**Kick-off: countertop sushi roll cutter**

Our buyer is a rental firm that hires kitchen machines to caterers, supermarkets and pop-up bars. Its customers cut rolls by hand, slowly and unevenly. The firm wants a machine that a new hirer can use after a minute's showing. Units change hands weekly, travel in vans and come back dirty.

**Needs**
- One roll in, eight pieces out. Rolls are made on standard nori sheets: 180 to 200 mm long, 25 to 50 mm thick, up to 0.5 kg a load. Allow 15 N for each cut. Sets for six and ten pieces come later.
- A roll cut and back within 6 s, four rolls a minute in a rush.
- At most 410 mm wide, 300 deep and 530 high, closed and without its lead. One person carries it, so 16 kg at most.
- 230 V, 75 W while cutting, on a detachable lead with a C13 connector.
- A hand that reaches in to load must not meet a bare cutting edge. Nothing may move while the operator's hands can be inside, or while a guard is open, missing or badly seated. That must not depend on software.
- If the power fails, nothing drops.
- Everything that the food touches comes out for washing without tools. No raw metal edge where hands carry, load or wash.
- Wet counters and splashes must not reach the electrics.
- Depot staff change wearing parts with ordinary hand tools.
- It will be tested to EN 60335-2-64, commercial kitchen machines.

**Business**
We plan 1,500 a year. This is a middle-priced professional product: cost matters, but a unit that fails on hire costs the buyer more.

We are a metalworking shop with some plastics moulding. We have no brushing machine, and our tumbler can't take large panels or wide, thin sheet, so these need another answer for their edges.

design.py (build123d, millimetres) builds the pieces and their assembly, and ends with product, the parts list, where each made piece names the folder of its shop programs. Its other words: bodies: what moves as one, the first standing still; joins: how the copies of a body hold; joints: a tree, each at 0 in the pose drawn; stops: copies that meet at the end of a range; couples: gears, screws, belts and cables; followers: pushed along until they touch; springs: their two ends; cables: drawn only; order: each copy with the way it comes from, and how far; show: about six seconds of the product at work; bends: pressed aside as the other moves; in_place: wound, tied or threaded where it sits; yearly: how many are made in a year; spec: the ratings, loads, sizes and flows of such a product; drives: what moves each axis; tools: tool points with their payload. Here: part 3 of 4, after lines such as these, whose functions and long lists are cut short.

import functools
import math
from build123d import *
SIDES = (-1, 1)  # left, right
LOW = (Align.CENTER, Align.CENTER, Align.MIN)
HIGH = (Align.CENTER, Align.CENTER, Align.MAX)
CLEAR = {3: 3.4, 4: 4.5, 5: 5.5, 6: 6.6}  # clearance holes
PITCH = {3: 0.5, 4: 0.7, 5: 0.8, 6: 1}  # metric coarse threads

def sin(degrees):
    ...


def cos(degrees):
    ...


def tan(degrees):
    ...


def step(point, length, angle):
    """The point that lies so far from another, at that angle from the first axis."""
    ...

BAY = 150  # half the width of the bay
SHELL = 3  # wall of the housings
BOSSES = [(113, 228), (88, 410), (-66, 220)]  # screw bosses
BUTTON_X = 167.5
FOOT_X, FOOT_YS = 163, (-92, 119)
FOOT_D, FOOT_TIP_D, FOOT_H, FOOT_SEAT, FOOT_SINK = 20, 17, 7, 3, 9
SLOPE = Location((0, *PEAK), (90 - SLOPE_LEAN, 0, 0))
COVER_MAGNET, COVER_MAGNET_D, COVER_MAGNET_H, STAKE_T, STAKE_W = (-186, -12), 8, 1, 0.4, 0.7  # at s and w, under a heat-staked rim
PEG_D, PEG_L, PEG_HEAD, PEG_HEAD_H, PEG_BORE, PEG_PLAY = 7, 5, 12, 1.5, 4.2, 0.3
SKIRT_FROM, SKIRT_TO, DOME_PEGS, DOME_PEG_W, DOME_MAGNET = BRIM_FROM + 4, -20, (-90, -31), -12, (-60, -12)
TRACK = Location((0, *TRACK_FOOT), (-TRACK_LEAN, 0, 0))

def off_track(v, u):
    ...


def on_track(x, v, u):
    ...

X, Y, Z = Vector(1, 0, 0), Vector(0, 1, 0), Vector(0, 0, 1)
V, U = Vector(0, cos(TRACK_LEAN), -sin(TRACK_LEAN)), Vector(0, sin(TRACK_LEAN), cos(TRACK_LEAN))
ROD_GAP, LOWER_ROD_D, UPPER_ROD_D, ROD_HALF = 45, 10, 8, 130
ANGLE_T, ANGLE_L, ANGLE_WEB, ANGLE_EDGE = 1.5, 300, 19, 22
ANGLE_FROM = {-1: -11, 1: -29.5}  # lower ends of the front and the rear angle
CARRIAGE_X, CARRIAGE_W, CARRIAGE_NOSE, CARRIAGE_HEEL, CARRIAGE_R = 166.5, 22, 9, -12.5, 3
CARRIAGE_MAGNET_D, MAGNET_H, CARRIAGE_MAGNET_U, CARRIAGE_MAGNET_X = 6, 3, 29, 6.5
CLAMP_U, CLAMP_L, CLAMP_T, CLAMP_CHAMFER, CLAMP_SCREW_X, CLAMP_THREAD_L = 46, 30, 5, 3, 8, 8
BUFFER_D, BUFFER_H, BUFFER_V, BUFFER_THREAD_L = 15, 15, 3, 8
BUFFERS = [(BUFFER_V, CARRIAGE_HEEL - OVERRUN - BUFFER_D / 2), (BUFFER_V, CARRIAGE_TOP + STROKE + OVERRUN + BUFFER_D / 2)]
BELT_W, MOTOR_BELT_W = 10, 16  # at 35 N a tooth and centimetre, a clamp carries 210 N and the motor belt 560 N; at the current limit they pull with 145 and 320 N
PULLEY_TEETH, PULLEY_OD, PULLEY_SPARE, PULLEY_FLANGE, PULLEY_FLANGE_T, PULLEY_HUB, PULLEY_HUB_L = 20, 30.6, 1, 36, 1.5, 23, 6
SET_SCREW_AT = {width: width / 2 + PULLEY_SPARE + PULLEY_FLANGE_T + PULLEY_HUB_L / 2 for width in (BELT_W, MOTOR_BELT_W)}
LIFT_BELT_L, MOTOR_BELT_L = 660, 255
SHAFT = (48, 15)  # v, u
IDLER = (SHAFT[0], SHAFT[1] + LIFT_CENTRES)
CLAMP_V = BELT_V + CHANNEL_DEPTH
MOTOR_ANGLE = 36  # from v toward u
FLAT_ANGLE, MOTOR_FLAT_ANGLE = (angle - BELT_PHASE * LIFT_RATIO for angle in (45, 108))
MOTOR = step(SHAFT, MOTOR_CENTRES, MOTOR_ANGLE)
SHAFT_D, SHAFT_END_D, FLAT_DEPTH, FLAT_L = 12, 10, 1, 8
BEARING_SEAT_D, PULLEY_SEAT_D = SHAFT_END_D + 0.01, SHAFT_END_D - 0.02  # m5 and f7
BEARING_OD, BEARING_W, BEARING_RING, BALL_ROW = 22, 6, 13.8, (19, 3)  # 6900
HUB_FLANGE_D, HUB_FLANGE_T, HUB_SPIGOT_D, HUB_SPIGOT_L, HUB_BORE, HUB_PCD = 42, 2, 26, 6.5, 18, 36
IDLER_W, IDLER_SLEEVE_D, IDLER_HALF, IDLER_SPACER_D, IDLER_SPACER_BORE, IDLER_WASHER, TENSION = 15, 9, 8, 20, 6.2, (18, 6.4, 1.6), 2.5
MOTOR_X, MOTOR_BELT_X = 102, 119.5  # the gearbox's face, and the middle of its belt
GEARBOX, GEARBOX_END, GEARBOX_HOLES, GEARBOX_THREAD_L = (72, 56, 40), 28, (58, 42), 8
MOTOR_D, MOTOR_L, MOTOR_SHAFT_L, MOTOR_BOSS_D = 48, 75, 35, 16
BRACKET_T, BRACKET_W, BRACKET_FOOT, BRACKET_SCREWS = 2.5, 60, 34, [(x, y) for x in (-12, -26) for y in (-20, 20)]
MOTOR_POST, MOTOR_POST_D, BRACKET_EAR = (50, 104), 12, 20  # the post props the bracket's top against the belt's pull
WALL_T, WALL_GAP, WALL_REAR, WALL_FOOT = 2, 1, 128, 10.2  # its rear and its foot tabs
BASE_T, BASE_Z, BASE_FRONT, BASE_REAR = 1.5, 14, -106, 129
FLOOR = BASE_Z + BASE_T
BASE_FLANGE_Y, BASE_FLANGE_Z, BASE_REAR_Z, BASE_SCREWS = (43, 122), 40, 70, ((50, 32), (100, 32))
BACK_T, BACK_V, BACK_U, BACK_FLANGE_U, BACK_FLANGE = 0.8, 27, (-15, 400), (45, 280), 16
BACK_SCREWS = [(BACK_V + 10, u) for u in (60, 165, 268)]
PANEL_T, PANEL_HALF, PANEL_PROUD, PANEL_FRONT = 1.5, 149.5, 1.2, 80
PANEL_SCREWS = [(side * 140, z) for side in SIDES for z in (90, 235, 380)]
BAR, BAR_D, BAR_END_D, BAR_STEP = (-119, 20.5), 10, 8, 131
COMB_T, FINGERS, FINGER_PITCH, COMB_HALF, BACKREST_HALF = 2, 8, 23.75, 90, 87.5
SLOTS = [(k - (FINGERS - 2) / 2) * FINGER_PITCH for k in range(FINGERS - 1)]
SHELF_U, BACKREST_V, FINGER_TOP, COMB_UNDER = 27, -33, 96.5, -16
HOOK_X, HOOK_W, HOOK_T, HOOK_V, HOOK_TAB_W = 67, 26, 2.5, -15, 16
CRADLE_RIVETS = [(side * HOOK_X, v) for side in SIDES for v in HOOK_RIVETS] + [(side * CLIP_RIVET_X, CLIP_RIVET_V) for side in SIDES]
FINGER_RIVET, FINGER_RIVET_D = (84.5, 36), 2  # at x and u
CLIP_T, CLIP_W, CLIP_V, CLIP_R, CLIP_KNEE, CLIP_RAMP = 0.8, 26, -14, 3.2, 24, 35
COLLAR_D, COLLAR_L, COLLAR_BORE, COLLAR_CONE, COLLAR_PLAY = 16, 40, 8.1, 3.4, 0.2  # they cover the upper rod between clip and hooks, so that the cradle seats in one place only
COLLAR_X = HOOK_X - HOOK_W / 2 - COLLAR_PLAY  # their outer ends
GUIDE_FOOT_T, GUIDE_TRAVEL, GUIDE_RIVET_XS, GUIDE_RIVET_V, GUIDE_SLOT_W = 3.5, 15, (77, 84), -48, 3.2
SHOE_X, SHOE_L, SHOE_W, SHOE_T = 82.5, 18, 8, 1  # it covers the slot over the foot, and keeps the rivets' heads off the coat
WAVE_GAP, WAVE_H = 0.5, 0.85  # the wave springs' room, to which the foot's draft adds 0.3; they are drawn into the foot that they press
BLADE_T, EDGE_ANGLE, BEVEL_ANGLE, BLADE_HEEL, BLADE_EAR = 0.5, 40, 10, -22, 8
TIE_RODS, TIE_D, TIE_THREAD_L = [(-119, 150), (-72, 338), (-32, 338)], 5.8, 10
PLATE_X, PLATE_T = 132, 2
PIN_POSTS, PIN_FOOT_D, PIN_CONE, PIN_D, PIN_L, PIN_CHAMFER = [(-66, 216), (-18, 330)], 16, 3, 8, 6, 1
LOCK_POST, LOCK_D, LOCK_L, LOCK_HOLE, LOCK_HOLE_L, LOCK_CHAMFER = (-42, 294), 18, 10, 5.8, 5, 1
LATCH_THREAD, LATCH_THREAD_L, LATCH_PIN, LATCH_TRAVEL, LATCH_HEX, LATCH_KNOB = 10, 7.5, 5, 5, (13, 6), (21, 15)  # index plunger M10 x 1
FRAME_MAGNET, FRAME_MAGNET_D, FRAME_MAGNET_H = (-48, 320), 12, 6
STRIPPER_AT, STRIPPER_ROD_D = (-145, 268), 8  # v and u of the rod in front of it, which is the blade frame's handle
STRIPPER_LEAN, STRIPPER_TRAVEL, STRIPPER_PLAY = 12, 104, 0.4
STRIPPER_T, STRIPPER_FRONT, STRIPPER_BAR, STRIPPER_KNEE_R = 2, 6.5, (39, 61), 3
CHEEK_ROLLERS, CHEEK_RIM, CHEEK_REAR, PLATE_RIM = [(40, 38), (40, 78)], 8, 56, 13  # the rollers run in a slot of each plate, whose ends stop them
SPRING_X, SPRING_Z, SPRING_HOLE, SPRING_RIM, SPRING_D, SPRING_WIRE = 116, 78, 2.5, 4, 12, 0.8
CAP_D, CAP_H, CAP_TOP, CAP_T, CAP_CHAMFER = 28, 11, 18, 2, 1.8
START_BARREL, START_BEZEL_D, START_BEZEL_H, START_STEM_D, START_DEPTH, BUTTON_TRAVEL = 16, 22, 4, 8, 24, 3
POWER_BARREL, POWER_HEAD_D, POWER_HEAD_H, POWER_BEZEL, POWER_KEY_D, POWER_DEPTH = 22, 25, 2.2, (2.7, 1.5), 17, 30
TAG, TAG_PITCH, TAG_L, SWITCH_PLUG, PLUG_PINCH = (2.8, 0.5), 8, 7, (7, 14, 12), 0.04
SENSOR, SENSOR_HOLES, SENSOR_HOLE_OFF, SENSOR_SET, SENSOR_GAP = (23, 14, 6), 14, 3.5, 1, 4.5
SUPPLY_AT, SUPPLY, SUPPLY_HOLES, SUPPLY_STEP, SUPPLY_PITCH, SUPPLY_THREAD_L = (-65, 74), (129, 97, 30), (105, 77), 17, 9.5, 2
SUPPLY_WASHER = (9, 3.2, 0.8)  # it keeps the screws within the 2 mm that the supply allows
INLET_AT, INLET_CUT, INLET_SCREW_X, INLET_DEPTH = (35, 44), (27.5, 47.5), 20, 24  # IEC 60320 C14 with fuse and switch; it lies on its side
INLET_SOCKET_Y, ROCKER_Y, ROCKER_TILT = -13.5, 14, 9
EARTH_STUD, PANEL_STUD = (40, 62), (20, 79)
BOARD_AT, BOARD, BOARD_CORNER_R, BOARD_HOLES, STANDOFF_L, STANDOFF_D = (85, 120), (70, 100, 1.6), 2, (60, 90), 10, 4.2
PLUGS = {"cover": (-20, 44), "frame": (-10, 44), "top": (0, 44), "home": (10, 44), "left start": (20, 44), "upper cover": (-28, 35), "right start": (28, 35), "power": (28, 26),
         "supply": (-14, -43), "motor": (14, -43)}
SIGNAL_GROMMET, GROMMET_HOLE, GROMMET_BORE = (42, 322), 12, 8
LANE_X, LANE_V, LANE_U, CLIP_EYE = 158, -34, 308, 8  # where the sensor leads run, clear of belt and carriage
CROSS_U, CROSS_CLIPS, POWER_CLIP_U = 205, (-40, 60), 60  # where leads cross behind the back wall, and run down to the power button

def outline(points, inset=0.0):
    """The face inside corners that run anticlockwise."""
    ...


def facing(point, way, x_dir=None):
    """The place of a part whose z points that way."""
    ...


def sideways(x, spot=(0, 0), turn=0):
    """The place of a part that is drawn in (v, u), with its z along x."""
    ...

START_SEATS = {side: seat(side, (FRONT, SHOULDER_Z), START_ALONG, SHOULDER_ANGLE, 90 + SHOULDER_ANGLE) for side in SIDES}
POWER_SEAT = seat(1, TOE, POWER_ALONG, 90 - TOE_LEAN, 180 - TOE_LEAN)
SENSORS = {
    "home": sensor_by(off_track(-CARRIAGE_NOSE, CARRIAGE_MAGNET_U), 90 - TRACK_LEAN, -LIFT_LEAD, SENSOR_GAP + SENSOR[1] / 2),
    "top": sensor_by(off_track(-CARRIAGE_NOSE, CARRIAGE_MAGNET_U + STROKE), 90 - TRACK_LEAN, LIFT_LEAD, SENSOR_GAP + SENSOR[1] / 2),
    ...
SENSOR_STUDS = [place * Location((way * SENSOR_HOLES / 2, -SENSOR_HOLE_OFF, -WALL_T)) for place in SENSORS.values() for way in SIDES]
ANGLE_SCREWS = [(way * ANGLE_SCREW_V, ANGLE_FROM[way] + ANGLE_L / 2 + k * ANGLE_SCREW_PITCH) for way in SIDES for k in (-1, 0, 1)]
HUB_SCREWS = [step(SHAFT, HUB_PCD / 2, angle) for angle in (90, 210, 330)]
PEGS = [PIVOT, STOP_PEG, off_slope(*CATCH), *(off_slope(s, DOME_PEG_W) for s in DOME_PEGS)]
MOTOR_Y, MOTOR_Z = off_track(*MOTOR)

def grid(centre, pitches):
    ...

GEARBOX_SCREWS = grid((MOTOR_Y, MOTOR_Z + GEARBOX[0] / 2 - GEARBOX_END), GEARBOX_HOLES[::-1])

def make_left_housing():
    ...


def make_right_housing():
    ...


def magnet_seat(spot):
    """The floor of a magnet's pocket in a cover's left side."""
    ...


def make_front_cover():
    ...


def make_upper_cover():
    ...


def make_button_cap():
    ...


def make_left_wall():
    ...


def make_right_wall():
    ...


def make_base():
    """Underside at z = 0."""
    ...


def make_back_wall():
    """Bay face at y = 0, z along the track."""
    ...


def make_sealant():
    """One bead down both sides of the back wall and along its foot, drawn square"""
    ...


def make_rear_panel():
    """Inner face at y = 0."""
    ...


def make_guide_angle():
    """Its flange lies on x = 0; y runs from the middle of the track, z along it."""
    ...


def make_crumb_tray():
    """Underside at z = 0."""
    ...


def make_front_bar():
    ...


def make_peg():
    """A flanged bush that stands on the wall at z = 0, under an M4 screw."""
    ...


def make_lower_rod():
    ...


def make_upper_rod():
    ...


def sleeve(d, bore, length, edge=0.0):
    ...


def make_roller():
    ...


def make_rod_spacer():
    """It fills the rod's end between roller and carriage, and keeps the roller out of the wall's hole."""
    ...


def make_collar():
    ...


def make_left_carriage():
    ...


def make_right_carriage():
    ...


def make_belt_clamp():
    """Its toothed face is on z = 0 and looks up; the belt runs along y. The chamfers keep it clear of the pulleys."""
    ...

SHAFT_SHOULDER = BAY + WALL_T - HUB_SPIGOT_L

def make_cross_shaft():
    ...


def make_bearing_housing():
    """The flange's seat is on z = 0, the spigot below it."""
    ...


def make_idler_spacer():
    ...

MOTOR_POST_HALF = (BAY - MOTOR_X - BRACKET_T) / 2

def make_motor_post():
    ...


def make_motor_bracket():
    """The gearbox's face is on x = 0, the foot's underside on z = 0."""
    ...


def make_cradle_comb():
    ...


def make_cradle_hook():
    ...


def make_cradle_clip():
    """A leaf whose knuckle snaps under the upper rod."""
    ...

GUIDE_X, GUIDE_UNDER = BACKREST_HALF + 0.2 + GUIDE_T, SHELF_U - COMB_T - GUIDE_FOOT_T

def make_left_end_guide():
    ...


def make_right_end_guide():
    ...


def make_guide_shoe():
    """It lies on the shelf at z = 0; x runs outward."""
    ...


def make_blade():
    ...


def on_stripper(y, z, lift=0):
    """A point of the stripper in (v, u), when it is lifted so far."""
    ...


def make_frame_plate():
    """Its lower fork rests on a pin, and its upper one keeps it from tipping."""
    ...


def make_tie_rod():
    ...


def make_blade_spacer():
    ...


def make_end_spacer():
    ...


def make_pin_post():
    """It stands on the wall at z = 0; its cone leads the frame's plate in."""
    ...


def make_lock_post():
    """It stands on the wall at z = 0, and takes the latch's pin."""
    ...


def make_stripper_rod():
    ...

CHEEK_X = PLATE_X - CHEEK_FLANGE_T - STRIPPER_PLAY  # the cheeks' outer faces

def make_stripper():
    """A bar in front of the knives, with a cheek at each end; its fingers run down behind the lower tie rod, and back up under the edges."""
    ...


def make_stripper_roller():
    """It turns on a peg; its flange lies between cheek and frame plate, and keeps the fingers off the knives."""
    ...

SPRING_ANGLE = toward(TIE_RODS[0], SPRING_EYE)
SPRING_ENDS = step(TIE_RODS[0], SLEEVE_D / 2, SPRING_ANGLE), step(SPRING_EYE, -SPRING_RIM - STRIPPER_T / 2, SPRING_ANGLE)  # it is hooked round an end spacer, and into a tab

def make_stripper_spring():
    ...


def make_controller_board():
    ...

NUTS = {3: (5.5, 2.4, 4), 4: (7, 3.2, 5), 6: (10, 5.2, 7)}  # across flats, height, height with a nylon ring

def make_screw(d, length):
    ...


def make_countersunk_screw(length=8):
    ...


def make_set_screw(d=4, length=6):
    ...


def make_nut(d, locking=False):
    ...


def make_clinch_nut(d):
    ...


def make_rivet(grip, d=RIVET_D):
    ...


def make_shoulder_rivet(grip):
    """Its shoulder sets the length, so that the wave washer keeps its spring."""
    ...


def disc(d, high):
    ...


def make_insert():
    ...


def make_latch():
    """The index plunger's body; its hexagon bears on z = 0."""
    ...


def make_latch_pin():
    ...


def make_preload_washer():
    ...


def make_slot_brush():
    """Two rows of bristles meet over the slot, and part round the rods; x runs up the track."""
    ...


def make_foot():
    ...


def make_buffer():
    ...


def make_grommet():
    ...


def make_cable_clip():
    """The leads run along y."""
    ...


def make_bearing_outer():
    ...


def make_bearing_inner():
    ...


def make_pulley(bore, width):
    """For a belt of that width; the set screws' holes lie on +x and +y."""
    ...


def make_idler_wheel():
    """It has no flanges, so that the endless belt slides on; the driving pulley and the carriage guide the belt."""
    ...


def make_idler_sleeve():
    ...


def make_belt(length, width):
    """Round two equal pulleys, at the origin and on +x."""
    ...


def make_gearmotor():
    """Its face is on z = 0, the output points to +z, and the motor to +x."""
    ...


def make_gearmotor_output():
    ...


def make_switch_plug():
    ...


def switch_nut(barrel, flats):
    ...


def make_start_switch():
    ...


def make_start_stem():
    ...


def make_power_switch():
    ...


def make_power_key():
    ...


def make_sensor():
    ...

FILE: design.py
SUPPLY_TERMINALS = {name: (SUPPLY[0] / 2 - SUPPLY_STEP / 2, -SUPPLY[1] / 2 + 3 + (k + 0.5) * SUPPLY_PITCH, 17) for k, name in enumerate(("+", "+2", "-", "-2", "E", "N", "L"))}


def make_supply():
    long, wide, high = SUPPLY
    strip = (long / 2 - SUPPLY_STEP / 2 - 1, SUPPLY_TERMINALS["-2"][1])
    with BuildPart() as supply:
        Box(long, wide, 1.5, align=LOW)
        with Locations((-SUPPLY_STEP / 2, 0, 0)):
            Box(long - SUPPLY_STEP, wide, high, align=LOW)
        with Locations(strip):
            Box(SUPPLY_STEP - 2, 7 * SUPPLY_PITCH + 1.5, SUPPLY_TERMINALS["L"][2], align=LOW)
            with GridLocations(0, SUPPLY_PITCH, 1, 8):
                Box(SUPPLY_STEP - 2, 1.5, high - 5, align=LOW)
        with Locations(*SUPPLY_TERMINALS.values()):
            Cylinder(3.3, 2.5, align=LOW)
        with Locations((-SUPPLY_STEP / 2, 0, high)), GridLocations(12, 12, 8, 7):
            Cylinder(3, 2, mode=Mode.SUBTRACT)
        with GridLocations(*SUPPLY_HOLES, 2, 2):
            Cylinder(3, 4, align=LOW)
            Cylinder(3 / 2, SUPPLY_THREAD_L, align=LOW, mode=Mode.SUBTRACT)
    return supply.part


def make_terminal_cover():
    with BuildPart() as cover:
        with Locations((SUPPLY[0] / 2, SUPPLY_TERMINALS["-2"][1], SUPPLY[2] - 0.5)):
            for long, high in ((SUPPLY_STEP - 0.3, 1.2), (1.2, 7)):
                Box(long, 7 * SUPPLY_PITCH + 1.5, high, align=(Align.MAX, Align.CENTER, Align.MAX))
    return cover.part


INLET_PINS = [(-7, INLET_SOCKET_Y - 2), (7, INLET_SOCKET_Y - 2), (0, INLET_SOCKET_Y + 2)]
INLET_TAGS = {"L": (4, ROCKER_Y - 3.5), "N": (-4, ROCKER_Y - 3.5), "E": INLET_PINS[2]}  # live and neutral come from the switch

ROCKER_PIVOT = Location((0, ROCKER_Y, 2))


def make_inlet():
    with BuildPart() as inlet:
        with BuildSketch():
            add(outline([(-15.5, -26, 2), (15.5, -26, 2), (26, 0, 8), (15.5, 26, 2), (-15.5, 26, 2), (-26, 0, 8)]))
        extrude(amount=3)
        with BuildSketch():
            RectangleRounded(INLET_CUT[0] - 0.4, INLET_CUT[1] - 0.4, 2.3)
        extrude(amount=-INLET_DEPTH)
        with BuildSketch(Plane.XY.offset(3)):
            with Locations((0, INLET_SOCKET_Y)):
                Polygon((-12.3, -8.3), (12.3, -8.3), (12.3, 3.3), (7.3, 8.3), (-7.3, 8.3), (-12.3, 3.3), align=None)
        extrude(amount=-16.5, mode=Mode.SUBTRACT)
        with Locations(*((*pin, -INLET_DEPTH) for pin in INLET_PINS)):
            Box(2, 4, INLET_DEPTH + 1, align=LOW)
        with Locations(*((*tag, -INLET_DEPTH) for tag in INLET_TAGS.values())):
            Box(0.8, 4.8, TAG_L, align=HIGH)
        with Locations((0, ROCKER_Y, 3)):  # the rocker's well
            Box(19.2, 13, 9, align=HIGH, mode=Mode.SUBTRACT)
        with Locations(*((side * INLET_SCREW_X, 0, 3) for side in SIDES)):
            CounterSinkHole(CLEAR[3] / 2, 6.7 / 2, counter_sink_angle=90)
        with BuildSketch(Plane.XY.offset(3)):  # seam of the fuse drawer
            Rectangle(24, 8)
            Rectangle(23, 7, mode=Mode.SUBTRACT)
        extrude(amount=-1.5, mode=Mode.SUBTRACT)
    return inlet.part


def make_rocker():
    with BuildPart() as rocker:
        with BuildSketch(Plane.XZ):
            Polygon((-8.8, 3.2), (-8.2, -3), (8.2, -3), (8.8, 3.2), (0, 1.8), align=None)
        extrude(amount=6.3, both=True)
    return rocker.part


LUG_T, LUG_REACH = 0.8, 16


def make_earth_lug():
    with BuildPart() as lug:
        with BuildSketch():
            Circle(8 / 2)
            Rectangle(8, 3, align=(Align.MIN, Align.CENTER))
            Circle(4.3 / 2, mode=Mode.SUBTRACT)
        extrude(amount=LUG_T)
        with Locations(facing((7, 0, 2.2), X)):
            Cylinder(2.2, LUG_REACH - 7, align=LOW)
    return lug.part


# ======================================================================== Places
OUTSIDE = BAY + WALL_T  # the walls' outer faces
FLAT_WAY, MOTOR_FLAT_WAY = (V * cos(angle) + U * sin(angle) for angle in (FLAT_ANGLE, MOTOR_FLAT_ANGLE))
BOARD_PLACE = facing((STANDOFF_L - OUTSIDE, *BOARD_AT), X, Y)
SUPPLY_PLACE = Location((*SUPPLY_AT, FLOOR))
INLET_PLACE = facing((INLET_AT[0], BASE_REAR, INLET_AT[1]), Y, -Z)
MOTOR_PLACE = facing((MOTOR_X, MOTOR_Y, MOTOR_Z), X, Z)
LIFT_PULLEYS = [facing(on_track(side * CARRIAGE_X, *SHAFT), X * side, FLAT_WAY) for side in SIDES]
SHAFT_PULLEY = facing(on_track(MOTOR_BELT_X, *SHAFT), X, FLAT_WAY)
MOTOR_PULLEY = facing(on_track(MOTOR_BELT_X, *MOTOR), X, MOTOR_FLAT_WAY)
COLLARS = [facing(on_track(side * COLLAR_X, 0, ROD_GAP), X * -side, V) for side in SIDES]
SLIDE_WAY = U * cos(STRIPPER_LEAN) - V * sin(STRIPPER_LEAN)
CHEEK_PEGS = [off_track(*on_stripper(*spot)) for spot in CHEEK_ROLLERS]
SPRINGS = [[on_track(side * SPRING_X, *end) for end in SPRING_ENDS] for side in SIDES]
SWITCH_PLUGS = [place * Location((0, 0, -depth)) for place, depth in ((START_SEATS[-1], START_DEPTH), (START_SEATS[1], START_DEPTH), (POWER_SEAT, POWER_DEPTH))]
GUIDE_RIVETS = [side * x for side in SIDES for x in GUIDE_RIVET_XS]
PULLEYS = [*((place, PULLEY_SEAT_D, BELT_W) for place in LIFT_PULLEYS), (MOTOR_PULLEY, SHAFT_END_D, MOTOR_BELT_W), (SHAFT_PULLEY, SHAFT_D, MOTOR_BELT_W)]  # place, shaft, belt
BOND_Z = FLOOR + LUG_T + NUTS[4][2]  # the incoming earth lies under a nut of its own, and the bonding leads above that
PANEL_EARTH = facing((PANEL_STUD[0], WALL_REAR, PANEL_STUD[1]), -Y, -X)
LUGS = [Location((*EARTH_STUD, FLOOR), (0, 0, 90)), *(Location((*EARTH_STUD, BOND_Z + k * LUG_T), (0, 0, angle)) for k, angle in enumerate((180, 0))), PANEL_EARTH]
CLIPS = [*(facing(on_track(side * OUTSIDE, v, u), X * side, X.cross(way)) for side in SIDES for v, u, way in ((-4, LANE_U, V), (LANE_V, 280, U), (LANE_V, 175, U))),
         *(facing(on_track(x, BACK_V + BACK_T, CROSS_U), V, U) for x in CROSS_CLIPS), facing(on_track(OUTSIDE, LANE_V, POWER_CLIP_U), X, V)]


def on_walls(spots, x, way):
    """Places at these (y, z) on the left wall and then on the right; way 1 looks outward, -1 inward."""
    return [facing((side * x, *spot), X * side * way) for side in SIDES for spot in spots]


def tracked(spots):
    return [off_track(*spot) for spot in spots]


def set_screw_on(place, way, tip, z=0, length=6):
    return place * facing(way * (tip + length) + Z * z, way)


if __name__ == "__main__":
    angle, roller, clamp, hook, shoe, brush = make_guide_angle(), make_roller(), make_belt_clamp(), make_cradle_hook(), make_guide_shoe(), make_slot_brush()
    hub, idler_spacer, blade, plate, tie_rod = make_bearing_housing(), make_idler_spacer(), make_blade(), make_frame_plate(), make_tie_rod()
    spacer, end_spacer, pin_post, lock_post, cap = make_blade_spacer(), make_end_spacer(), make_pin_post(), make_lock_post(), make_button_cap()
    pulley, lift_belt, idler_wheel, idler_sleeve = make_pulley(SHAFT_END_D, BELT_W), make_belt(LIFT_BELT_L, BELT_W), make_idler_wheel(), make_idler_sleeve()
    outer_ring, inner_ring, preload_washer, collar = make_bearing_outer(), make_bearing_inner(), make_preload_washer(), make_collar()
    set_screw, collar_screw, cover_magnet, spring = make_set_screw(), make_set_screw(4, 4), disc(COVER_MAGNET_D, COVER_MAGNET_H), make_stripper_spring()
    latch, latch_pin, latch_nut, switch_plug = make_latch(), make_latch_pin(), make_clinch_nut(LATCH_THREAD), make_switch_plug()
    stripper_roller, rod_spacer = make_stripper_roller(), make_rod_spacer()
    foot, buffer, grommet, cable_clip, sensor, lug = make_foot(), make_buffer(), make_grommet(), make_cable_clip(), make_sensor(), make_earth_lug()
    start_switch, start_stem, start_nut = make_start_switch(), make_start_stem(), switch_nut(START_BARREL, 19)
    insert, peg, inlet_screw, standoff = make_insert(), make_peg(), make_countersunk_screw(), sleeve(STANDOFF_D, 3, STANDOFF_L)
    idler_washer, idler_nut, wave_washer = sleeve(*IDLER_WASHER), make_nut(6, True), sleeve(6, 3.2, WAVE_H)
    clinch_m3, clinch_m4, nut_m3, nut_m4, supply_washer, stud_m3 = make_clinch_nut(3), make_clinch_nut(4), make_nut(3, True), make_nut(4, True), sleeve(*SUPPLY_WASHER), disc(3, 15)
    hook_rivet, clip_rivet, finger_rivet = make_rivet(COMB_T + HOOK_T), make_rivet(COMB_T + CLIP_T), make_rivet(COMB_T, FINGER_RIVET_D)
    guide_rivet = make_shoulder_rivet(SHOE_T + COMB_T + GUIDE_FOOT_T + WAVE_GAP)
    m3x4, m3x5, m3x6, m3x12 = (make_screw(3, length) for length in (4, 5, 6, 12))
    m4x6, m4x8, m4x10, m4x12, m4x25 = (make_screw(4, length) for length in (6, 8, 10, 12, 25))
    m5x6, m5x10, m6x35 = make_screw(5, 6), make_screw(5, 10), make_screw(6, 35)
    assembly = Compound(children=[
        Location((0, 0, BASE_Z)) * make_base(),  # Base-1
        Location((-BAY, 0, 0)) * make_left_wall(),  # Left wall-1
        Location((BAY, 0, 0)) * make_right_wall(),  # Right wall-1
        *[place * m4x6 for place in on_walls(BASE_SCREWS, BAY - BASE_T, -1)],  # Base screw
        *[place * clinch_m4 for place in on_walls(BASE_SCREWS, OUTSIDE, 1)],  # Base nut
        TRACK * Location((0, BACK_V, 0)) * make_back_wall(),  # Back wall-1
        *[place * m3x4 for place in on_walls(tracked(BACK_SCREWS), BAY - BACK_T, -1)],  # Back wall screw
        *[place * clinch_m3 for place in on_walls(tracked(BACK_SCREWS), OUTSIDE, 1)],  # Back wall nut
        TRACK * Location((0, BACK_V, 0)) * make_sealant(),  # Sealant-1
        Location((0, WALL_REAR, 0)) * make_rear_panel(),  # Rear panel-1
        *[facing((x, WALL_REAR + PANEL_T, z), Y) * m4x6 for x, z in PANEL_SCREWS],  # Panel screw
        *[facing((x, WALL_REAR - WALL_T, z), -Y) * clinch_m4 for x, z in PANEL_SCREWS],  # Panel nut
        facing((0, *BAR), X) * make_front_bar(),  # Front bar-1
        *[place * m4x10 for place in on_walls([BAR], OUTSIDE, 1)],  # Bar screw
        *[facing(on_track(side * BAY, 0, ANGLE_FROM[way] + ANGLE_L / 2), U * -side * way, X * -side) * angle for side in SIDES for way in SIDES],  # Guide angle
        *[place * m3x5 for place in on_walls(tracked(ANGLE_SCREWS), BAY - ANGLE_T, -1)],  # Angle screw
        *[place * clinch_m3 for place in on_walls(tracked(ANGLE_SCREWS), OUTSIDE, 1)],  # Angle nut
        *[facing(on_track(side * OUTSIDE, 0, 0), X * side, U) * brush for side in SIDES],  # Slot brush
        Location((0, 0, FLOOR)) * make_crumb_tray(),  # Crumb tray-1
        Location((-BAY, 0, 0)) * make_left_housing(),  # Left housing-1
        Location((BAY, 0, 0)) * make_right_housing(),  # Right housing-1
        *[place * insert for place in on_walls(BOSSES, OUTSIDE, -1)],  # Insert
        *[place * m4x8 for place in on_walls(BOSSES, BAY, -1)],  # Housing screw
        *[Location((side * FOOT_X, y, 0)) * foot for side in SIDES for y in FOOT_YS],  # Foot
        *[facing((side * FOOT_X, y, FOOT_H - FOOT_SEAT), -Z) * m4x10 for side in SIDES for y in FOOT_YS],  # Foot screw
        *[Location((side * FOOT_X, y, WALL_FOOT + WALL_T)) * clinch_m4 for side in SIDES for y in FOOT_YS],  # Foot nut
        SLOPE * make_upper_cover(),  # Upper cover-1
        SLOPE * make_front_cover(),  # Front cover-1
        *[SLOPE * magnet_seat(spot) * cover_magnet for spot in (COVER_MAGNET, DOME_MAGNET)],  # Cover magnet
        *[place * peg for place in on_walls(PEGS, BAY, -1) + on_walls(CHEEK_PEGS, CHEEK_X, 1)],  # Peg
        *[place * m4x12 for place in on_walls(PEGS, BAY - PEG_L - PEG_HEAD_H, -1) + on_walls(CHEEK_PEGS, CHEEK_X + PEG_L + PEG_HEAD_H, 1)],  # Peg screw
        *[place * clinch_m4 for place in on_walls(PEGS, OUTSIDE, 1) + on_walls(CHEEK_PEGS, CHEEK_X - STRIPPER_T, -1)],  # Peg nut
        facing(on_track(0, 0, 0), X) * make_lower_rod(),  # Lower rod-1
        facing(on_track(0, 0, ROD_GAP), X) * make_upper_rod(),  # Upper rod-1
        *[place * roller for place in on_walls(tracked([(0, 0), (0, ROD_GAP)]), ROD_HALF + 0.2, 1)],  # Roller
        *[place * rod_spacer for place in on_walls(tracked([(0, 0), (0, ROD_GAP)]), BAY, 1)],  # Rod spacer
        *[place * collar for place in COLLARS],  # Collar
        *[set_screw_on(place, X, UPPER_ROD_D / 2, COLLAR_L / 2, 4) * collar_screw for place in COLLARS],  # Collar screw
        sideways(-CARRIAGE_X) * make_left_carriage(),  # Left carriage-1
        sideways(CARRIAGE_X) * make_right_carriage(),  # Right carriage-1
        *[place * m4x25 for place in on_walls(tracked([(0, 0), (0, ROD_GAP)]), CARRIAGE_X + CARRIAGE_W / 2, 1)],  # Rod screw
        facing(on_track(CARRIAGE_MAGNET_X - CARRIAGE_X, -CARRIAGE_NOSE, CARRIAGE_MAGNET_U), V) * disc(CARRIAGE_MAGNET_D, MAGNET_H),  # Carriage magnet-1
        *[facing(on_track(side * CARRIAGE_X, CLAMP_V, CLAMP_U), -V, X) * clamp for side in SIDES],  # Belt clamp
        *[facing(on_track(side * CARRIAGE_X + way * CLAMP_SCREW_X, CLAMP_V + CLAMP_T, CLAMP_U), V) * m3x12 for side in SIDES for way in SIDES],  # Clamp screw
        *[place * buffer for place in on_walls(tracked(BUFFERS), OUTSIDE, 1)],  # Buffer
        *[place * m4x8 for place in on_walls(tracked(BUFFERS), BAY, -1)],  # Buffer screw
        facing(on_track(0, *SHAFT), X, FLAT_WAY) * make_cross_shaft(),  # Cross shaft-1
        *[facing(on_track(side * OUTSIDE, *SHAFT), X * side, U) * hub for side in SIDES],  # Bearing housing
        *[place * m3x6 for place in on_walls(tracked(HUB_SCREWS), OUTSIDE + HUB_FLANGE_T, 1)],  # Bearing screw
        *[place * clinch_m3 for place in on_walls(tracked(HUB_SCREWS), BAY, -1)],  # Bearing nut
        *[place * outer_ring for place in on_walls(tracked([SHAFT]), SHAFT_SHOULDER, 1)],  # Bearing outer ring
        *[place * inner_ring for place in on_walls(tracked([SHAFT]), SHAFT_SHOULDER, 1)],  # Bearing inner ring
        *[place * preload_washer for place in on_walls(tracked([SHAFT]), SHAFT_SHOULDER + BEARING_W, 1)],  # Preload washer
        *[place * pulley for place in LIFT_PULLEYS],  # Pulley
        MOTOR_PULLEY * make_pulley(SHAFT_END_D, MOTOR_BELT_W),  # Motor pulley-1
        SHAFT_PULLEY * make_pulley(SHAFT_D, MOTOR_BELT_W),  # Shaft pulley-1
        *[set_screw_on(place, way, d / 2 - sunk, SET_SCREW_AT[width]) * set_screw for place, d, width in PULLEYS for way, sunk in ((X, FLAT_DEPTH), (Y, 0))],  # Pulley screw
        *[sideways(side * CARRIAGE_X, SHAFT, 90) * lift_belt for side in SIDES],  # Lift belt
        sideways(MOTOR_BELT_X, SHAFT, MOTOR_ANGLE) * make_belt(MOTOR_BELT_L, MOTOR_BELT_W),  # Motor belt-1
        *[sideways(side * CARRIAGE_X, IDLER, FLAT_ANGLE) * idler_wheel for side in SIDES],  # Idler pulley
        *[sideways(side * CARRIAGE_X, IDLER) * idler_sleeve for side in SIDES],  # Idler bearing
        *[place * idler_spacer for place in on_walls(tracked([IDLER]), OUTSIDE, 1)],  # Idler spacer
        *[place * m6x35 for place in on_walls(tracked([IDLER]), CARRIAGE_X + IDLER_HALF, 1)],  # Idler screw
        *[place * idler_washer for place in on_walls(tracked([IDLER]), BAY, -1)],  # Idler washer
        *[place * idler_nut for place in on_walls(tracked([IDLER]), BAY - IDLER_WASHER[2], -1)],  # Idler nut
        Location((MOTOR_X, MOTOR_Y, FLOOR)) * make_motor_bracket(),  # Motor bracket-1
        *[facing((MOTOR_X + x, MOTOR_Y + y, BASE_Z), -Z) * m4x6 for x, y in BRACKET_SCREWS],  # Bracket screw
        *[Location((MOTOR_X + x, MOTOR_Y + y, FLOOR + BRACKET_T)) * clinch_m4 for x, y in BRACKET_SCREWS],  # Bracket nut
        facing((BAY - MOTOR_POST_HALF, *MOTOR_POST), X) * make_motor_post(),  # Motor post-1
        *[facing((x, *MOTOR_POST), X * way) * m4x10 for x, way in ((OUTSIDE, 1), (MOTOR_X, -1))],  # Motor post screw
        MOTOR_PLACE * make_gearmotor(),  # Gearmotor-1
        facing((MOTOR_X, MOTOR_Y, MOTOR_Z), X, MOTOR_FLAT_WAY) * make_gearmotor_output(),  # Gearmotor output-1
        *[facing((MOTOR_X + BRACKET_T, *spot), X) * m5x10 for spot in GEARBOX_SCREWS],  # Motor screw
        TRACK * make_cradle_comb(),  # Cradle comb-1
        *[TRACK * Location((side * HOOK_X, 0, 0)) * hook for side in SIDES],  # Cradle hook
        TRACK * make_cradle_clip(),  # Cradle clip-1
        *[TRACK * Location((*spot, COMB_UNDER + COMB_T)) * hook_rivet for spot in CRADLE_RIVETS[:4]],  # Hook rivet
        *[TRACK * Location((*spot, COMB_UNDER + COMB_T)) * clip_rivet for spot in CRADLE_RIVETS[4:]],  # Clip rivet
        *[facing(on_track(side * FINGER_RIVET[0], BACKREST_V, FINGER_RIVET[1]), -V) * finger_rivet for side in SIDES],  # Finger rivet
        TRACK * Location((-GUIDE_X, 0, 0)) * make_left_end_guide(),  # Left end guide-1
        TRACK * Location((GUIDE_X, 0, 0)) * make_right_end_guide(),  # Right end guide-1
        *[TRACK * Location((x, GUIDE_RIVET_V, GUIDE_UNDER - WAVE_GAP)) * wave_washer for x in GUIDE_RIVETS],  # Wave washer
        *[facing(on_track(side * SHOE_X, GUIDE_RIVET_V, SHELF_U), U, X * side) * shoe for side in SIDES],  # Guide shoe
        *[TRACK * Location((x, GUIDE_RIVET_V, SHELF_U + SHOE_T)) * guide_rivet for x in GUIDE_RIVETS],  # Guide rivet
        *[sideways(x) * blade for x in SLOTS],  # Blade
        *[sideways(side * (PLATE_X + PLATE_T / 2)) * plate for side in SIDES],  # Frame plate
        *[sideways(0, spot) * tie_rod for spot in TIE_RODS],  # Tie rod
        *[sideways(x + BLADE_T / 2, spot) * spacer for x in SLOTS[:-1] for spot in TIE_RODS],  # Blade spacer
        *[place * end_spacer for place in on_walls(tracked(TIE_RODS), PLATE_X, -1)],  # End spacer
        *[place * m4x10 for place in on_walls(tracked(TIE_RODS), PLATE_X + PLATE_T, 1)],  # Tie screw
        sideways(0, STRIPPER_AT) * make_stripper_rod(),  # Stripper rod-1
        *[place * m4x10 for place in on_walls(tracked([STRIPPER_AT]), PLATE_X + PLATE_T, 1)],  # Stripper screw
        TRACK * Location((0, *TIE_RODS[0]), (STRIPPER_LEAN, 0, 0)) * make_stripper(),  # Stripper-1
        *[place * stripper_roller for place in on_walls(CHEEK_PEGS, CHEEK_X + STRIPPER_PLAY / 2, 1)],  # Stripper roller
        *[facing(low, high - low) * spring for low, high in SPRINGS],  # Stripper spring
        facing(on_track(-PLATE_X - PLATE_T, *FRAME_MAGNET), -X) * sleeve(FRAME_MAGNET_D, 4, FRAME_MAGNET_H),  # Frame magnet-1
        facing(on_track(-PLATE_X, *FRAME_MAGNET), X) * m4x8,  # Magnet screw-1
        *[place * pin_post for place in on_walls(tracked(PIN_POSTS), BAY, -1)],  # Pin post
        *[place * lock_post for place in on_walls(tracked([LOCK_POST]), BAY, -1)],  # Lock post
        *[place * m5x6 for place in on_walls(tracked([*PIN_POSTS, LOCK_POST]), OUTSIDE, 1)],  # Post screw
        *[place * latch_nut for place in on_walls(tracked([LOCK_POST]), PLATE_X + PLATE_T, 1)],  # Latch nut
        *[place * latch for place in on_walls(tracked([LOCK_POST]), PLATE_X, -1)],  # Latch
        *[place * latch_pin for place in on_walls(tracked([LOCK_POST]), PLATE_X, -1)],  # Latch pin
        *[place * start_switch for place in START_SEATS.values()],  # Start switch
        *[place * start_stem for place in START_SEATS.values()],  # Start switch stem
        *[place * start_nut for place in START_SEATS.values()],  # Start switch nut
        *[place * Location((0, 0, CAP_TOP - CAP_H)) * cap for place in START_SEATS.values()],  # Button cap
        POWER_SEAT * make_power_switch(),  # Power switch-1
        POWER_SEAT * make_power_key(),  # Power switch key-1
        POWER_SEAT * switch_nut(POWER_BARREL, 25),  # Power switch nut-1
        *[place * switch_plug for place in SWITCH_PLUGS],  # Switch plug
        *[place * sensor for place in SENSORS.values()],  # Reed sensor
        *[place * stud_m3 for place in SENSOR_STUDS],  # Sensor stud
        *[place * Location((0, 0, WALL_T + SENSOR[2])) * nut_m3 for place in SENSOR_STUDS],  # Sensor nut
        SUPPLY_PLACE * make_supply(),  # Power supply-1
        SUPPLY_PLACE * make_terminal_cover(),  # Terminal cover-1
        *[facing((*spot, BASE_Z), -Z) * supply_washer for spot in grid(SUPPLY_AT, SUPPLY_HOLES)],  # Supply washer
        *[facing((*spot, BASE_Z - SUPPLY_WASHER[2]), -Z) * m3x4 for spot in grid(SUPPLY_AT, SUPPLY_HOLES)],  # Supply screw
        INLET_PLACE * make_inlet(),  # Mains inlet-1
        INLET_PLACE * ROCKER_PIVOT * Location((0, 0, 0), (0, -ROCKER_TILT, 0)) * make_rocker(),  # Mains rocker-1
        *[INLET_PLACE * Location((side * INLET_SCREW_X, 0, 3)) * inlet_screw for side in SIDES],  # Inlet screw
        *[INLET_PLACE * facing((side * INLET_SCREW_X, 0, -BASE_T), -Z) * clinch_m3 for side in SIDES],  # Inlet nut
        Location((*EARTH_STUD, BASE_Z)) * disc(4, 16),  # Earth stud-1
        PANEL_EARTH * Location((0, 0, -PANEL_T)) * disc(4, 10),  # Panel stud-1
        *[place * lug for place in LUGS],  # Earth lug
        *[place * Location((0, 0, LUG_T)) * nut_m4 for place in (LUGS[0], *LUGS[-2:])],  # Earth nut
        *[facing((-OUTSIDE, *spot), X) * standoff for spot in grid(BOARD_AT, BOARD_HOLES)],  # Standoff
        BOARD_PLACE * make_controller_board(),  # Controller board-1
        *[BOARD_PLACE * Location((*spot, BOARD[2])) * m3x6 for spot in grid((0, 0), BOARD_HOLES)],  # Board screw
        *[place * grommet for place in on_walls(tracked([SIGNAL_GROMMET]), BAY, 1)],  # Grommet
        *[place * cable_clip for place in CLIPS],  # Cable clip
    ])


# ======================================================================== Wiring
def at(place, *point):
    return (place * Location(point)).position


def shifted(points, a, b):
    """The same route, a and b to its sides: one lead of a bundle."""
    ways = [(q - p).normalized() for p, q in zip(points, points[1:])]
    side = ways[0].cross(Y).normalized()
    offset, out = side * a + ways[0].cross(side) * b, []
    for point, into, on in zip(points, ways[:1] + ways, ways + ways[-1:]):
        mitre = (into + on).normalized()
        out.append(point + offset - into * (offset.dot(mitre) / into.dot(mitre)))
        offset -= (into + on) * (offset.dot(on) / (1 + into.dot(on)))
    return out


def lead(d, colour, *points):
    """A cable along straight runs, with round bends between them."""
    points = [Vector(point) for point in points]
    runs = [q - p for p, q in zip(points, points[1:])]
    through = [(points[0], runs[0])]
    for k, (corner, into, out) in enumerate(zip(points[1:], runs, runs[1:])):
        room = min(into.length * (0.9 if k == 0 else 0.48), out.length * (0.9 if k == len(runs) - 2 else 0.48))
        reach = min(max(4 * d * tan(into.get_angle(out) / 2), 2), room)
        through += [(corner - into.normalized() * reach, into), (corner + out.normalized() * reach, out)]
    through.append((points[-1], runs[-1]))
    return {"d": d, "finish": colour + " plastic", "through": [["frame", [round(c, 2) for c in point], [round(c, 4) for c in way.normalized()]] for point, way in through]}


def plug(name, rise, pole=0):
    return at(BOARD_PLACE, PLUGS[name][0] + pole * 2, PLUGS[name][1], BOARD[2] + rise)


def trunk(side):
    """Up behind the back wall, out through the grommet, over the top of the belt and down its front."""
    riser = BAY - 26
    return [on_track(side * riser, SIGNAL_GROMMET[0], 230), on_track(side * riser, *SIGNAL_GROMMET), on_track(side * (LANE_X + 8), *SIGNAL_GROMMET),
            on_track(side * (LANE_X + 8), SIGNAL_GROMMET[0] - 22, SIGNAL_GROMMET[1]), on_track(side * LANE_X, 4, LANE_U), on_track(side * LANE_X, LANE_V, LANE_U), on_track(side * LANE_X, LANE_V, 255)]


def sensor_end(name):
    return [at(SENSORS[name], SENSOR[0] / 2 + reach, SENSOR[1] / 4, SENSOR[2] / 2) for reach in (12, 0)]


def switch_end(k, pole):
    return [at(SWITCH_PLUGS[k], 0, pole * TAG_PITCH / 2, -SWITCH_PLUG[2] - reach) for reach in (12, 0)]


def start_end(side, pole):
    return [on_track(side * LANE_X, LANE_V + pole, 150), on_track(side * BUTTON_X, -70 + 2 * pole, 116 - 2 * pole), *switch_end(side > 0, pole)]

def to_right_side(name, pole, layer):
    """From a plug across the back wall, and on with the right trunk; the four cores lie in two layers."""
    across_back = [on_track(x, BACK_V + BACK_T + LANE_X - OUTSIDE + layer, CROSS_U + pole) for x in (-70, 100)]
    return [plug(name, 0, pole), plug(name, 30, pole), *across_back, *shifted(trunk(1), pole, layer)]


def signal_leads():
    lanes = [shifted(trunk(-1), *step((0, 0), 2.3, 60 * k)) for k in range(6)]
    ends = {"frame": lanes[0][:4] + sensor_end("frame"),
            "upper cover": trunk(-1)[:4] + [on_track(-LANE_X, 0, 350)] + sensor_end("upper cover"),
            "cover": lanes[1] + [on_track(-LANE_X, LANE_V, 232)] + sensor_end("cover"),
            "top": lanes[2][:5] + [on_track(-LANE_X, -17, LANE_U - 2)] + sensor_end("top"),
            "home": lanes[3] + [on_track(-LANE_X, LANE_V + 2, 70)] + sensor_end("home")}
    leads = [lead(SIGNAL_D, "grey", plug(name, 0), plug(name, 20), plug(name, 20) + Z * 30, *route) for name, route in ends.items()]
    for pole, lane, colour in zip(SIDES, lanes[4:], ("white", "yellow")):
        rise = plug("left start", 20, pole)
        leads.append(lead(CORE_D, colour, plug("left start", 0, pole), rise, rise + Z * 30, *lane, *start_end(-1, pole)))
        leads.append(lead(CORE_D, colour, *to_right_side("right start", pole, 1), *start_end(1, pole)))
        leads.append(lead(CORE_D, "orange", *to_right_side("power", pole, -1), on_track(LANE_X - 1, LANE_V + pole, POWER_CLIP_U - 15), *switch_end(2, pole)))
    return leads


def terminal(name, reach):
    x, y, z = SUPPLY_TERMINALS[name]
    return at(SUPPLY_PLACE, x + 3.3 + reach, y, z + 1.5)


def inlet_tag(name, reach):
    return at(INLET_PLACE, *INLET_TAGS[name], -INLET_DEPTH - TAG_L - reach)


def lug_end(k, reach):
    return at(LUGS[k], LUG_REACH + reach, 0, 2.2)


def motor_tag(pole, reach):
    return at(MOTOR_PLACE, GEARBOX[0] - GEARBOX_END + MOTOR_L + TAG_L + reach, pole * MOTOR_D / 3, -GEARBOX[2] / 2 - 4)


SIGNAL_D, CORE_D, WIRE_D = 2.2, 1.4, 2.3  # two cores of 0.14 mm2 in a sheath; one core of 0.25 mm2; one of 0.75 mm2


def power_leads():
    return [
        lead(WIRE_D, "brown", inlet_tag("L", -1), inlet_tag("L", 12), terminal("L", 14), terminal("L", 0)),
        lead(WIRE_D, "blue", inlet_tag("N", -1), inlet_tag("N", 22), terminal("N", 14), terminal("N", 0)),
        lead(WIRE_D, "green", inlet_tag("E", -1), inlet_tag("E", 12), (52, 86, 26), (56, 112, 22), (40, 112, 19), lug_end(0, 12), lug_end(0, 0)),
        lead(WIRE_D, "green", lug_end(1, 0), lug_end(1, 7), (14, 69, 31), terminal("E", 9), terminal("E", 0)),
        lead(WIRE_D, "green", lug_end(2, 0), lug_end(2, 12), (48, 56, 70), (0, 70, 120), (-30, 105, 90), lug_end(3, 14), lug_end(3, 0)),  # slack, so that the panel can be laid down
        *[lead(WIRE_D, colour, terminal(name, 0), terminal(name, 16), terminal(name, 16) + Z * 36, plug("supply", 40, pole), plug("supply", 0, pole)) for name, pole, colour in (("+", -1, "red"), ("-", 1, "black"))],
        *[lead(WIRE_D, colour, plug("motor", 0, pole), plug("motor", 40, pole), motor_tag(pole, 18) - X * 45, motor_tag(pole, 18), motor_tag(pole, -1)) for pole, colour in ((-1, "red"), (1, "black"))],
    ]


# ======================================================================== Product
def copies(name, *numbers):
    return [f"{name}-{number}" for number in numbers]


def some(name, count, side=0):
    """So many copies; with a side, those of the left or the right."""
    first = count * (side > 0)
    return copies(name, *range(first + 1, first + count + 1))


def put(names, way, travel, **more):
    return {"put": [names] if isinstance(names, str) else names, "from": [round(c, 5) for c in way], "travel": travel, **more}


def put_by(names, *moves):
    return {"put": [names] if isinstance(names, str) else names, "path": [[round(c, 3) for c in move] for move in moves]}


def made(folder, material, finish, **more):
    return {"folder": folder, "material": material, "finish": finish, **more}


def bought(name, material, finish, grams, **more):
    return {"bought": name, "material": material, "finish": finish, "grams": grams, **more}


def standard(name):
    return {"bought": name, "finish": "stainless steel"}


def thread(d, start, end, male=False, pitch=None):
    return {"male": male, "d": d, "pitch": pitch or PITCH[d], "from": list(start), "to": list(end)}


def joint(name, kind, moves, point, axis, on="frame", **more):
    return {"name": name, "type": kind, "on": on, "moves": moves, "at": list(point), "axis": list(axis), **more}


def bought_pulley(bore, width, grams):
    return bought(f"timing pulley AT5, 20 teeth, {width} mm belt, bore {bore}, set screw in line with a groove", "aluminium 6061", "aluminium", grams,
                  threads=[thread(4, *(way * (d / 2) + Z * SET_SCREW_AT[width] for d in (bore, PULLEY_HUB))) for way in (X, Y)])


NAMES = {-1: "Left", 1: "Right"}
NUMBER = {-1: 1, 1: 2}


def one(name, side):
    return f"{name}-{NUMBER[side]}"


WALL_FACE_NUTS = {"Base nut": 2, "Back wall nut": 3, "Angle nut": 6, "Peg nut": len(PEGS)}


def wall_steps(side):
    out, left = X * side, side < 0
    return [
        {"put": [f"{NAMES[side]} wall-1"]},
        put([nut for name, count in WALL_FACE_NUTS.items() for nut in some(name, count, side)], out, 5),
        put(some("Bearing nut", 3, side), -out, 5), put(some("Panel nut", 3, side), -Y, 5), put(some("Foot nut", 2, side), Z, 5),
        *[put(some("Standoff", 4), -out, 15), put(some("Sensor stud", len(SENSOR_STUDS)), -out, 20)] * left,
        put(some("Guide angle", 2, side), -out, 25), put(some("Angle screw", 6, side), -out, 10),
        put(some("Buffer", 2, side), out, 10), put(some("Buffer screw", 2, side), -out, 10),
        put([*some("Pin post", 2, side), one("Lock post", side)], -out, 10), put(some("Post screw", 3, side), out, 12),
        put(some("Peg", len(PEGS), side), -out, 10), put(some("Peg screw", len(PEGS), side), -out, 15),
        *[put(some("Reed sensor", len(SENSORS)), out, 15), put(some("Sensor nut", len(SENSOR_STUDS)), out, 10)] * left,
        put(one("Grommet", side), out, 10), put(some("Cable clip", 3, side) + ["Cable clip-9"] * (not left), out, 10), put(one("Slot brush", side), out, 10),
    ]


def set_screw_steps(k):
    plane = Plane(PULLEYS[k][0])
    return [put(f"Pulley screw-{2 * k + 1 + n}", way, 15) for n, way in enumerate((plane.x_dir, plane.y_dir))]


def lift_steps(side):
    out = X * side
    return [
        put([one("Bearing outer ring", side), one("Bearing inner ring", side)], out, 45),
        {"group": f"bearing {NUMBER[side]}", "steps": [{"put": [one("Bearing housing", side)]}, put(one("Preload washer", side), -out, 10)]},
        put(f"@bearing {NUMBER[side]}", out, 40), put(some("Bearing screw", 3, side), out, 14),
        put(one("Pulley", side), out, 30), *set_screw_steps(NUMBER[side] - 1),
        put(one("Idler spacer", side), out, 10), put([one("Idler pulley", side), one("Idler bearing", side)], out, 20), put(one("Idler screw", side), out, 40),
        put_by(one("Idler washer", side), -out * 30, Y * 60), put_by(one("Idler nut", side), -out * 30, Y * 60),
        put(some("Rod spacer", 2, side), out, 30),
        *([{"group": "carriage", "steps": [{"put": ["Left carriage-1"]}, put("Carriage magnet-1", -V, 6)]}, put("@carriage", out, 30)] if side < 0 else [put("Right carriage-1", out, 30)]),
        put(some("Rod screw", 2, side), out, 35),
        {"put": [one("Lift belt", side)], "in_place": "wound"},  # an endless belt: looped round the pulley, then slid sideways onto the slack idler
        put_by(one("Belt clamp", side), V * 4, out * 30), put(some("Clamp screw", 2, side), V, 14),
    ]


def housing_steps(side):
    out, press = X * side, START_SEATS[side].z_axis.direction
    power = [put(["Power switch-1", "Power switch key-1"], POWER_SEAT.z_axis.direction, 45), put("Power switch nut-1", -POWER_SEAT.z_axis.direction, 36),
             put("Switch plug-3", -POWER_SEAT.z_axis.direction, 9)]
    return [
        {"group": f"housing {NUMBER[side]}", "steps": [
            {"put": [f"{NAMES[side]} housing-1"]}, put(some("Insert", len(BOSSES), side), -out, 12),
            put([one("Start switch", side), one("Start switch stem", side)], press, 40), put(one("Start switch nut", side), -press, 30), put(one("Button cap", side), press, 12),
            put(one("Switch plug", side), -press, 9), *power * (side > 0)]},
        put(f"@housing {NUMBER[side]}", out, 45), put_by(some("Housing screw", 3, side)[0], -out * 45, Y * 40), put_by(some("Housing screw", 3, side)[1:], -out * 45, -Y * 230),
    ]


def on_cheek(name, side):
    """The stripper's pegs, with their screws and nuts, are counted on from the covers'."""
    first = 2 * len(PEGS) + len(CHEEK_PEGS) * (side > 0)
    return copies(name, *range(first + 1, first + len(CHEEK_PEGS) + 1))


def cheek_steps(side):
    out = X * side
    return [put(on_cheek("Peg nut", side), -out, 5), put(some("Stripper roller", 2, side), out, 10), put(on_cheek("Peg", side), out, 10), put(on_cheek("Peg screw", side), out, 15)]


def blade_steps():
    steps = [{"put": ["Blade-1"]}, put(some("Tie rod", 3), X, 2 * PLATE_X), put(some("End spacer", 3, -1), -X, PLATE_X)]
    for k in range(len(SLOTS) - 1):
        steps.append(put(copies("Blade spacer", *range(3 * k + 1, 3 * k + 4)), X, 2 * PLATE_X))
        steps.append(put(f"Blade-{k + 2}", X, 2 * PLATE_X))
    return steps + [put(some("End spacer", 3, 1), X, PLATE_X),
                    {"group": "stripper", "steps": [{"put": ["Stripper-1"]}, *cheek_steps(-1), *cheek_steps(1)]}, put_by("@stripper", SLIDE_WAY * 30, -V * 150),
                    {"group": "left plate", "steps": [{"put": ["Frame plate-1"]}, put("Latch nut-1", -X, 8), put("Frame magnet-1", -X, 8), put("Magnet screw-1", X, 10)]},
                    put("@left plate", -X, 10), put(some("Tie screw", 3, -1), -X, 14), put("Stripper rod-1", X, 10), put("Stripper screw-1", -X, 14),
                    {"group": "right plate", "steps": [{"put": ["Frame plate-2"]}, put("Latch nut-2", X, 8)]}, put("@right plate", X, 10), put([*some("Tie screw", 3, 1), "Stripper screw-2"], X, 14),
                    put(some("Stripper spring", 2), V * sin(SPRING_ANGLE) - U * cos(SPRING_ANGLE), 60)]


STAINLESS, TURNED_STAINLESS, BRIGHT = "stainless steel 304", "stainless steel 303", "stainless steel"
CHARCOAL, FROSTED, GREEN, NON_STICK = "#444548 plastic", "#cdced0 plastic", "#4fae3f plastic", "#41403d paint"
MOTOR_NAME = "worm gear motor 24 V 2.6 A, 50:1, 60 rpm, 3.5 N m, 72 x 56, shaft 10 mm"
IDLER_NAME = "idler pulley AT5, 20 teeth, 15 wide, without flanges, on two ball bearings, bore 6"
BEARING_NAME = "stainless ball bearing 6900, sealed on both sides, 10 x 22 x 6"
START_NAME = "sealed panel push button 16 mm, momentary, 24 V 3 A, with knurled 8 mm stem"
POWER_NAME = "sealed panel push button 22 mm, IP67, latching, flush, 24 V 3 A"
INLET_NAME = "IEC appliance inlet C14, 10 A, wired through fuse T2A and two-pole rocker switch, screwed, 4.8 mm tabs"
LATCH_NAME = "short index plunger M10 x 1, pin 5, travel 5, spring inside, without rest position, stainless"
SUPPLY_NAME = "enclosed power supply 24 V 108 W, 4.5 A, 129 x 97 x 30"
ROLL_SEAT = on_track(0, BACKREST_V - 20, SHELF_U + 20)

product = {
    "name": "Sushi roll cutting robot",
    "yearly": 1500,
    "pieces": {
        "Left housing": made("left_housing", "ABS V0", CHARCOAL), "Right housing": made("right_housing", "ABS V0", CHARCOAL),
        "Front cover": made("front_cover", "PP", FROSTED, set=True), "Upper cover": made("upper_cover", "PP", FROSTED, set=True),
        "Button cap": made("button_cap", "ABS", "#b9bcc2 plastic"),
        "Left wall": made("left_wall", STAINLESS, BRIGHT), "Right wall": made("right_wall", STAINLESS, BRIGHT),
        "Base": made("base", STAINLESS, BRIGHT), "Back wall": made("back_wall", STAINLESS, BRIGHT),
        "Rear panel": made("rear_panel", "galvanised steel DX51D", "black paint"),
        "Guide angle": made("guide_angle", STAINLESS, BRIGHT), "Crumb tray": made("crumb_tray", STAINLESS, BRIGHT),
        "Front bar": made("front_bar", TURNED_STAINLESS, BRIGHT), "Peg": made("peg", TURNED_STAINLESS, BRIGHT), "Motor post": made("motor_post", TURNED_STAINLESS, BRIGHT),
        "Lower rod": made("lower_rod", TURNED_STAINLESS, BRIGHT), "Upper rod": made("upper_rod", "stainless steel 17-4PH", BRIGHT),  # hardened
        "Roller": made("roller", "UHMW-PE", "#a98b62 plastic"), "Rod spacer": made("rod_spacer", TURNED_STAINLESS, BRIGHT),
        "Collar": made("collar", TURNED_STAINLESS, BRIGHT), "Belt clamp": made("belt_clamp", "aluminium 6061-T6", "aluminium"),
        "Left carriage": made("left_carriage", "aluminium 6061-T6", "aluminium"), "Right carriage": made("right_carriage", "aluminium 6061-T6", "aluminium"),
        "Cross shaft": made("cross_shaft", TURNED_STAINLESS, BRIGHT), "Bearing housing": made("bearing_housing", "aluminium 6061-T6", "aluminium"),
        "Idler spacer": made("idler_spacer", TURNED_STAINLESS, BRIGHT), "Motor bracket": made("motor_bracket", "galvanised steel DX51D", "zinc steel"),
        "Cradle comb": made("cradle_comb", STAINLESS, NON_STICK), "Cradle hook": made("cradle_hook", STAINLESS, NON_STICK),
        "Cradle clip": made("cradle_clip", "stainless spring steel 301", BRIGHT, flexible=True),
        "Left end guide": made("left_end_guide", "acetal (POM)", GREEN), "Right end guide": made("right_end_guide", "acetal (POM)", GREEN),
        "Guide shoe": made("guide_shoe", "acetal (POM)", "#41403d plastic"),
        "Blade": made("blade", "stainless steel 420", BRIGHT), "Frame plate": made("frame_plate", STAINLESS, BRIGHT),
        "Tie rod": made("tie_rod", TURNED_STAINLESS, BRIGHT),
        "Blade spacer": made("blade_spacer", STAINLESS, BRIGHT), "End spacer": made("end_spacer", STAINLESS, BRIGHT),
        "Pin post": made("pin_post", TURNED_STAINLESS, BRIGHT), "Lock post": made("lock_post", TURNED_STAINLESS, BRIGHT),
        "Stripper": made("stripper", STAINLESS, BRIGHT), "Stripper rod": made("stripper_rod", TURNED_STAINLESS, BRIGHT), "Stripper spring": made("stripper_spring", STAINLESS, BRIGHT),
        "Stripper roller": made("stripper_roller", "acetal (POM)", "#a98b62 plastic"),
        "Controller board": made("controller_board", "FR4", "green"),
        "Gearmotor": bought(MOTOR_NAME, "zinc alloy and steel", "grey zinc steel", 900,
                            threads=[thread(5, (*spot, 0), (*spot, -GEARBOX_THREAD_L)) for spot in grid((GEARBOX[0] / 2 - GEARBOX_END, 0), GEARBOX_HOLES)]),
        "Gearmotor output": bought(MOTOR_NAME, "steel", "steel", 60),
        "Pulley": bought_pulley(SHAFT_END_D, BELT_W, 32), "Motor pulley": bought_pulley(SHAFT_END_D, MOTOR_BELT_W, 42), "Shaft pulley": bought_pulley(SHAFT_D, MOTOR_BELT_W, 39),
        "Idler pulley": bought(IDLER_NAME, "aluminium 6061", "aluminium", 30), "Idler bearing": bought(IDLER_NAME, "steel", "steel", 4),
        "Lift belt": bought("timing belt AT5, 10 wide, endless, 660 long, 132 teeth", "rubber", "black rubber", 22, flexible=True),
        "Motor belt": bought("timing belt AT5, 16 wide, endless, 255 long, 51 teeth", "rubber", "black rubber", 14, flexible=True),
        "Bearing outer ring": bought(BEARING_NAME, "stainless steel 420", BRIGHT, 6), "Bearing inner ring": bought(BEARING_NAME, "stainless steel 420", BRIGHT, 3.5),
        "Preload washer": bought("wave washer 21.6 x 17.8 x 0.3 for a 22 mm bearing, free height 2.2, 30 N at 1.2 high", "spring steel", "blackened steel", 0.3, flexible=True),
        "Sealant": bought("food-grade silicone sealant, as a bead of 2.5 mm", "silicone", "clear", 8),
        "Slot brush": bought("self-adhesive double strip brush 26 x 289, food-grade bristles", "PA6", "grey plastic", 8, flexible=True),
        "Buffer": bought("stop roll 15 x 15, rubber on an 8 mm steel core, tapped M4", "rubber and steel", "black rubber", 7, threads=[thread(4, (0, 0, 0), (0, 0, BUFFER_THREAD_L))]),
        "Foot": bought("rubber foot 20 x 7 with steel washer, screw hole M4", "rubber", "black rubber", 2.5),
        "Grommet": bought("rubber grommet for a 12 mm hole, 12 x 8, 2 mm panel", "rubber", "black rubber", 1, flexible=True),
        "Cable clip": bought("self-adhesive cable clip 8 mm", "PA6", "white plastic", 0.5),
        "Start switch": bought(START_NAME, "PBT", "#2a2a2c plastic", 9, threads=[thread(START_BARREL, (0, 0, 0), (0, 0, -START_DEPTH / 2), True, 1)]),
        "Start switch stem": bought(START_NAME, "PBT", "#2a2a2c plastic", 1.5),
        "Start switch nut": bought(START_NAME, "nickel brass", "nickel", 3, threads=[thread(START_BARREL, (0, 0, -SHELL), (0, 0, -SHELL - 3), False, 1)]),
        "Power switch": bought(POWER_NAME, STAINLESS, BRIGHT, 29, threads=[thread(POWER_BARREL, (0, 0, 0), (0, 0, -POWER_DEPTH / 2), True, 1)]),
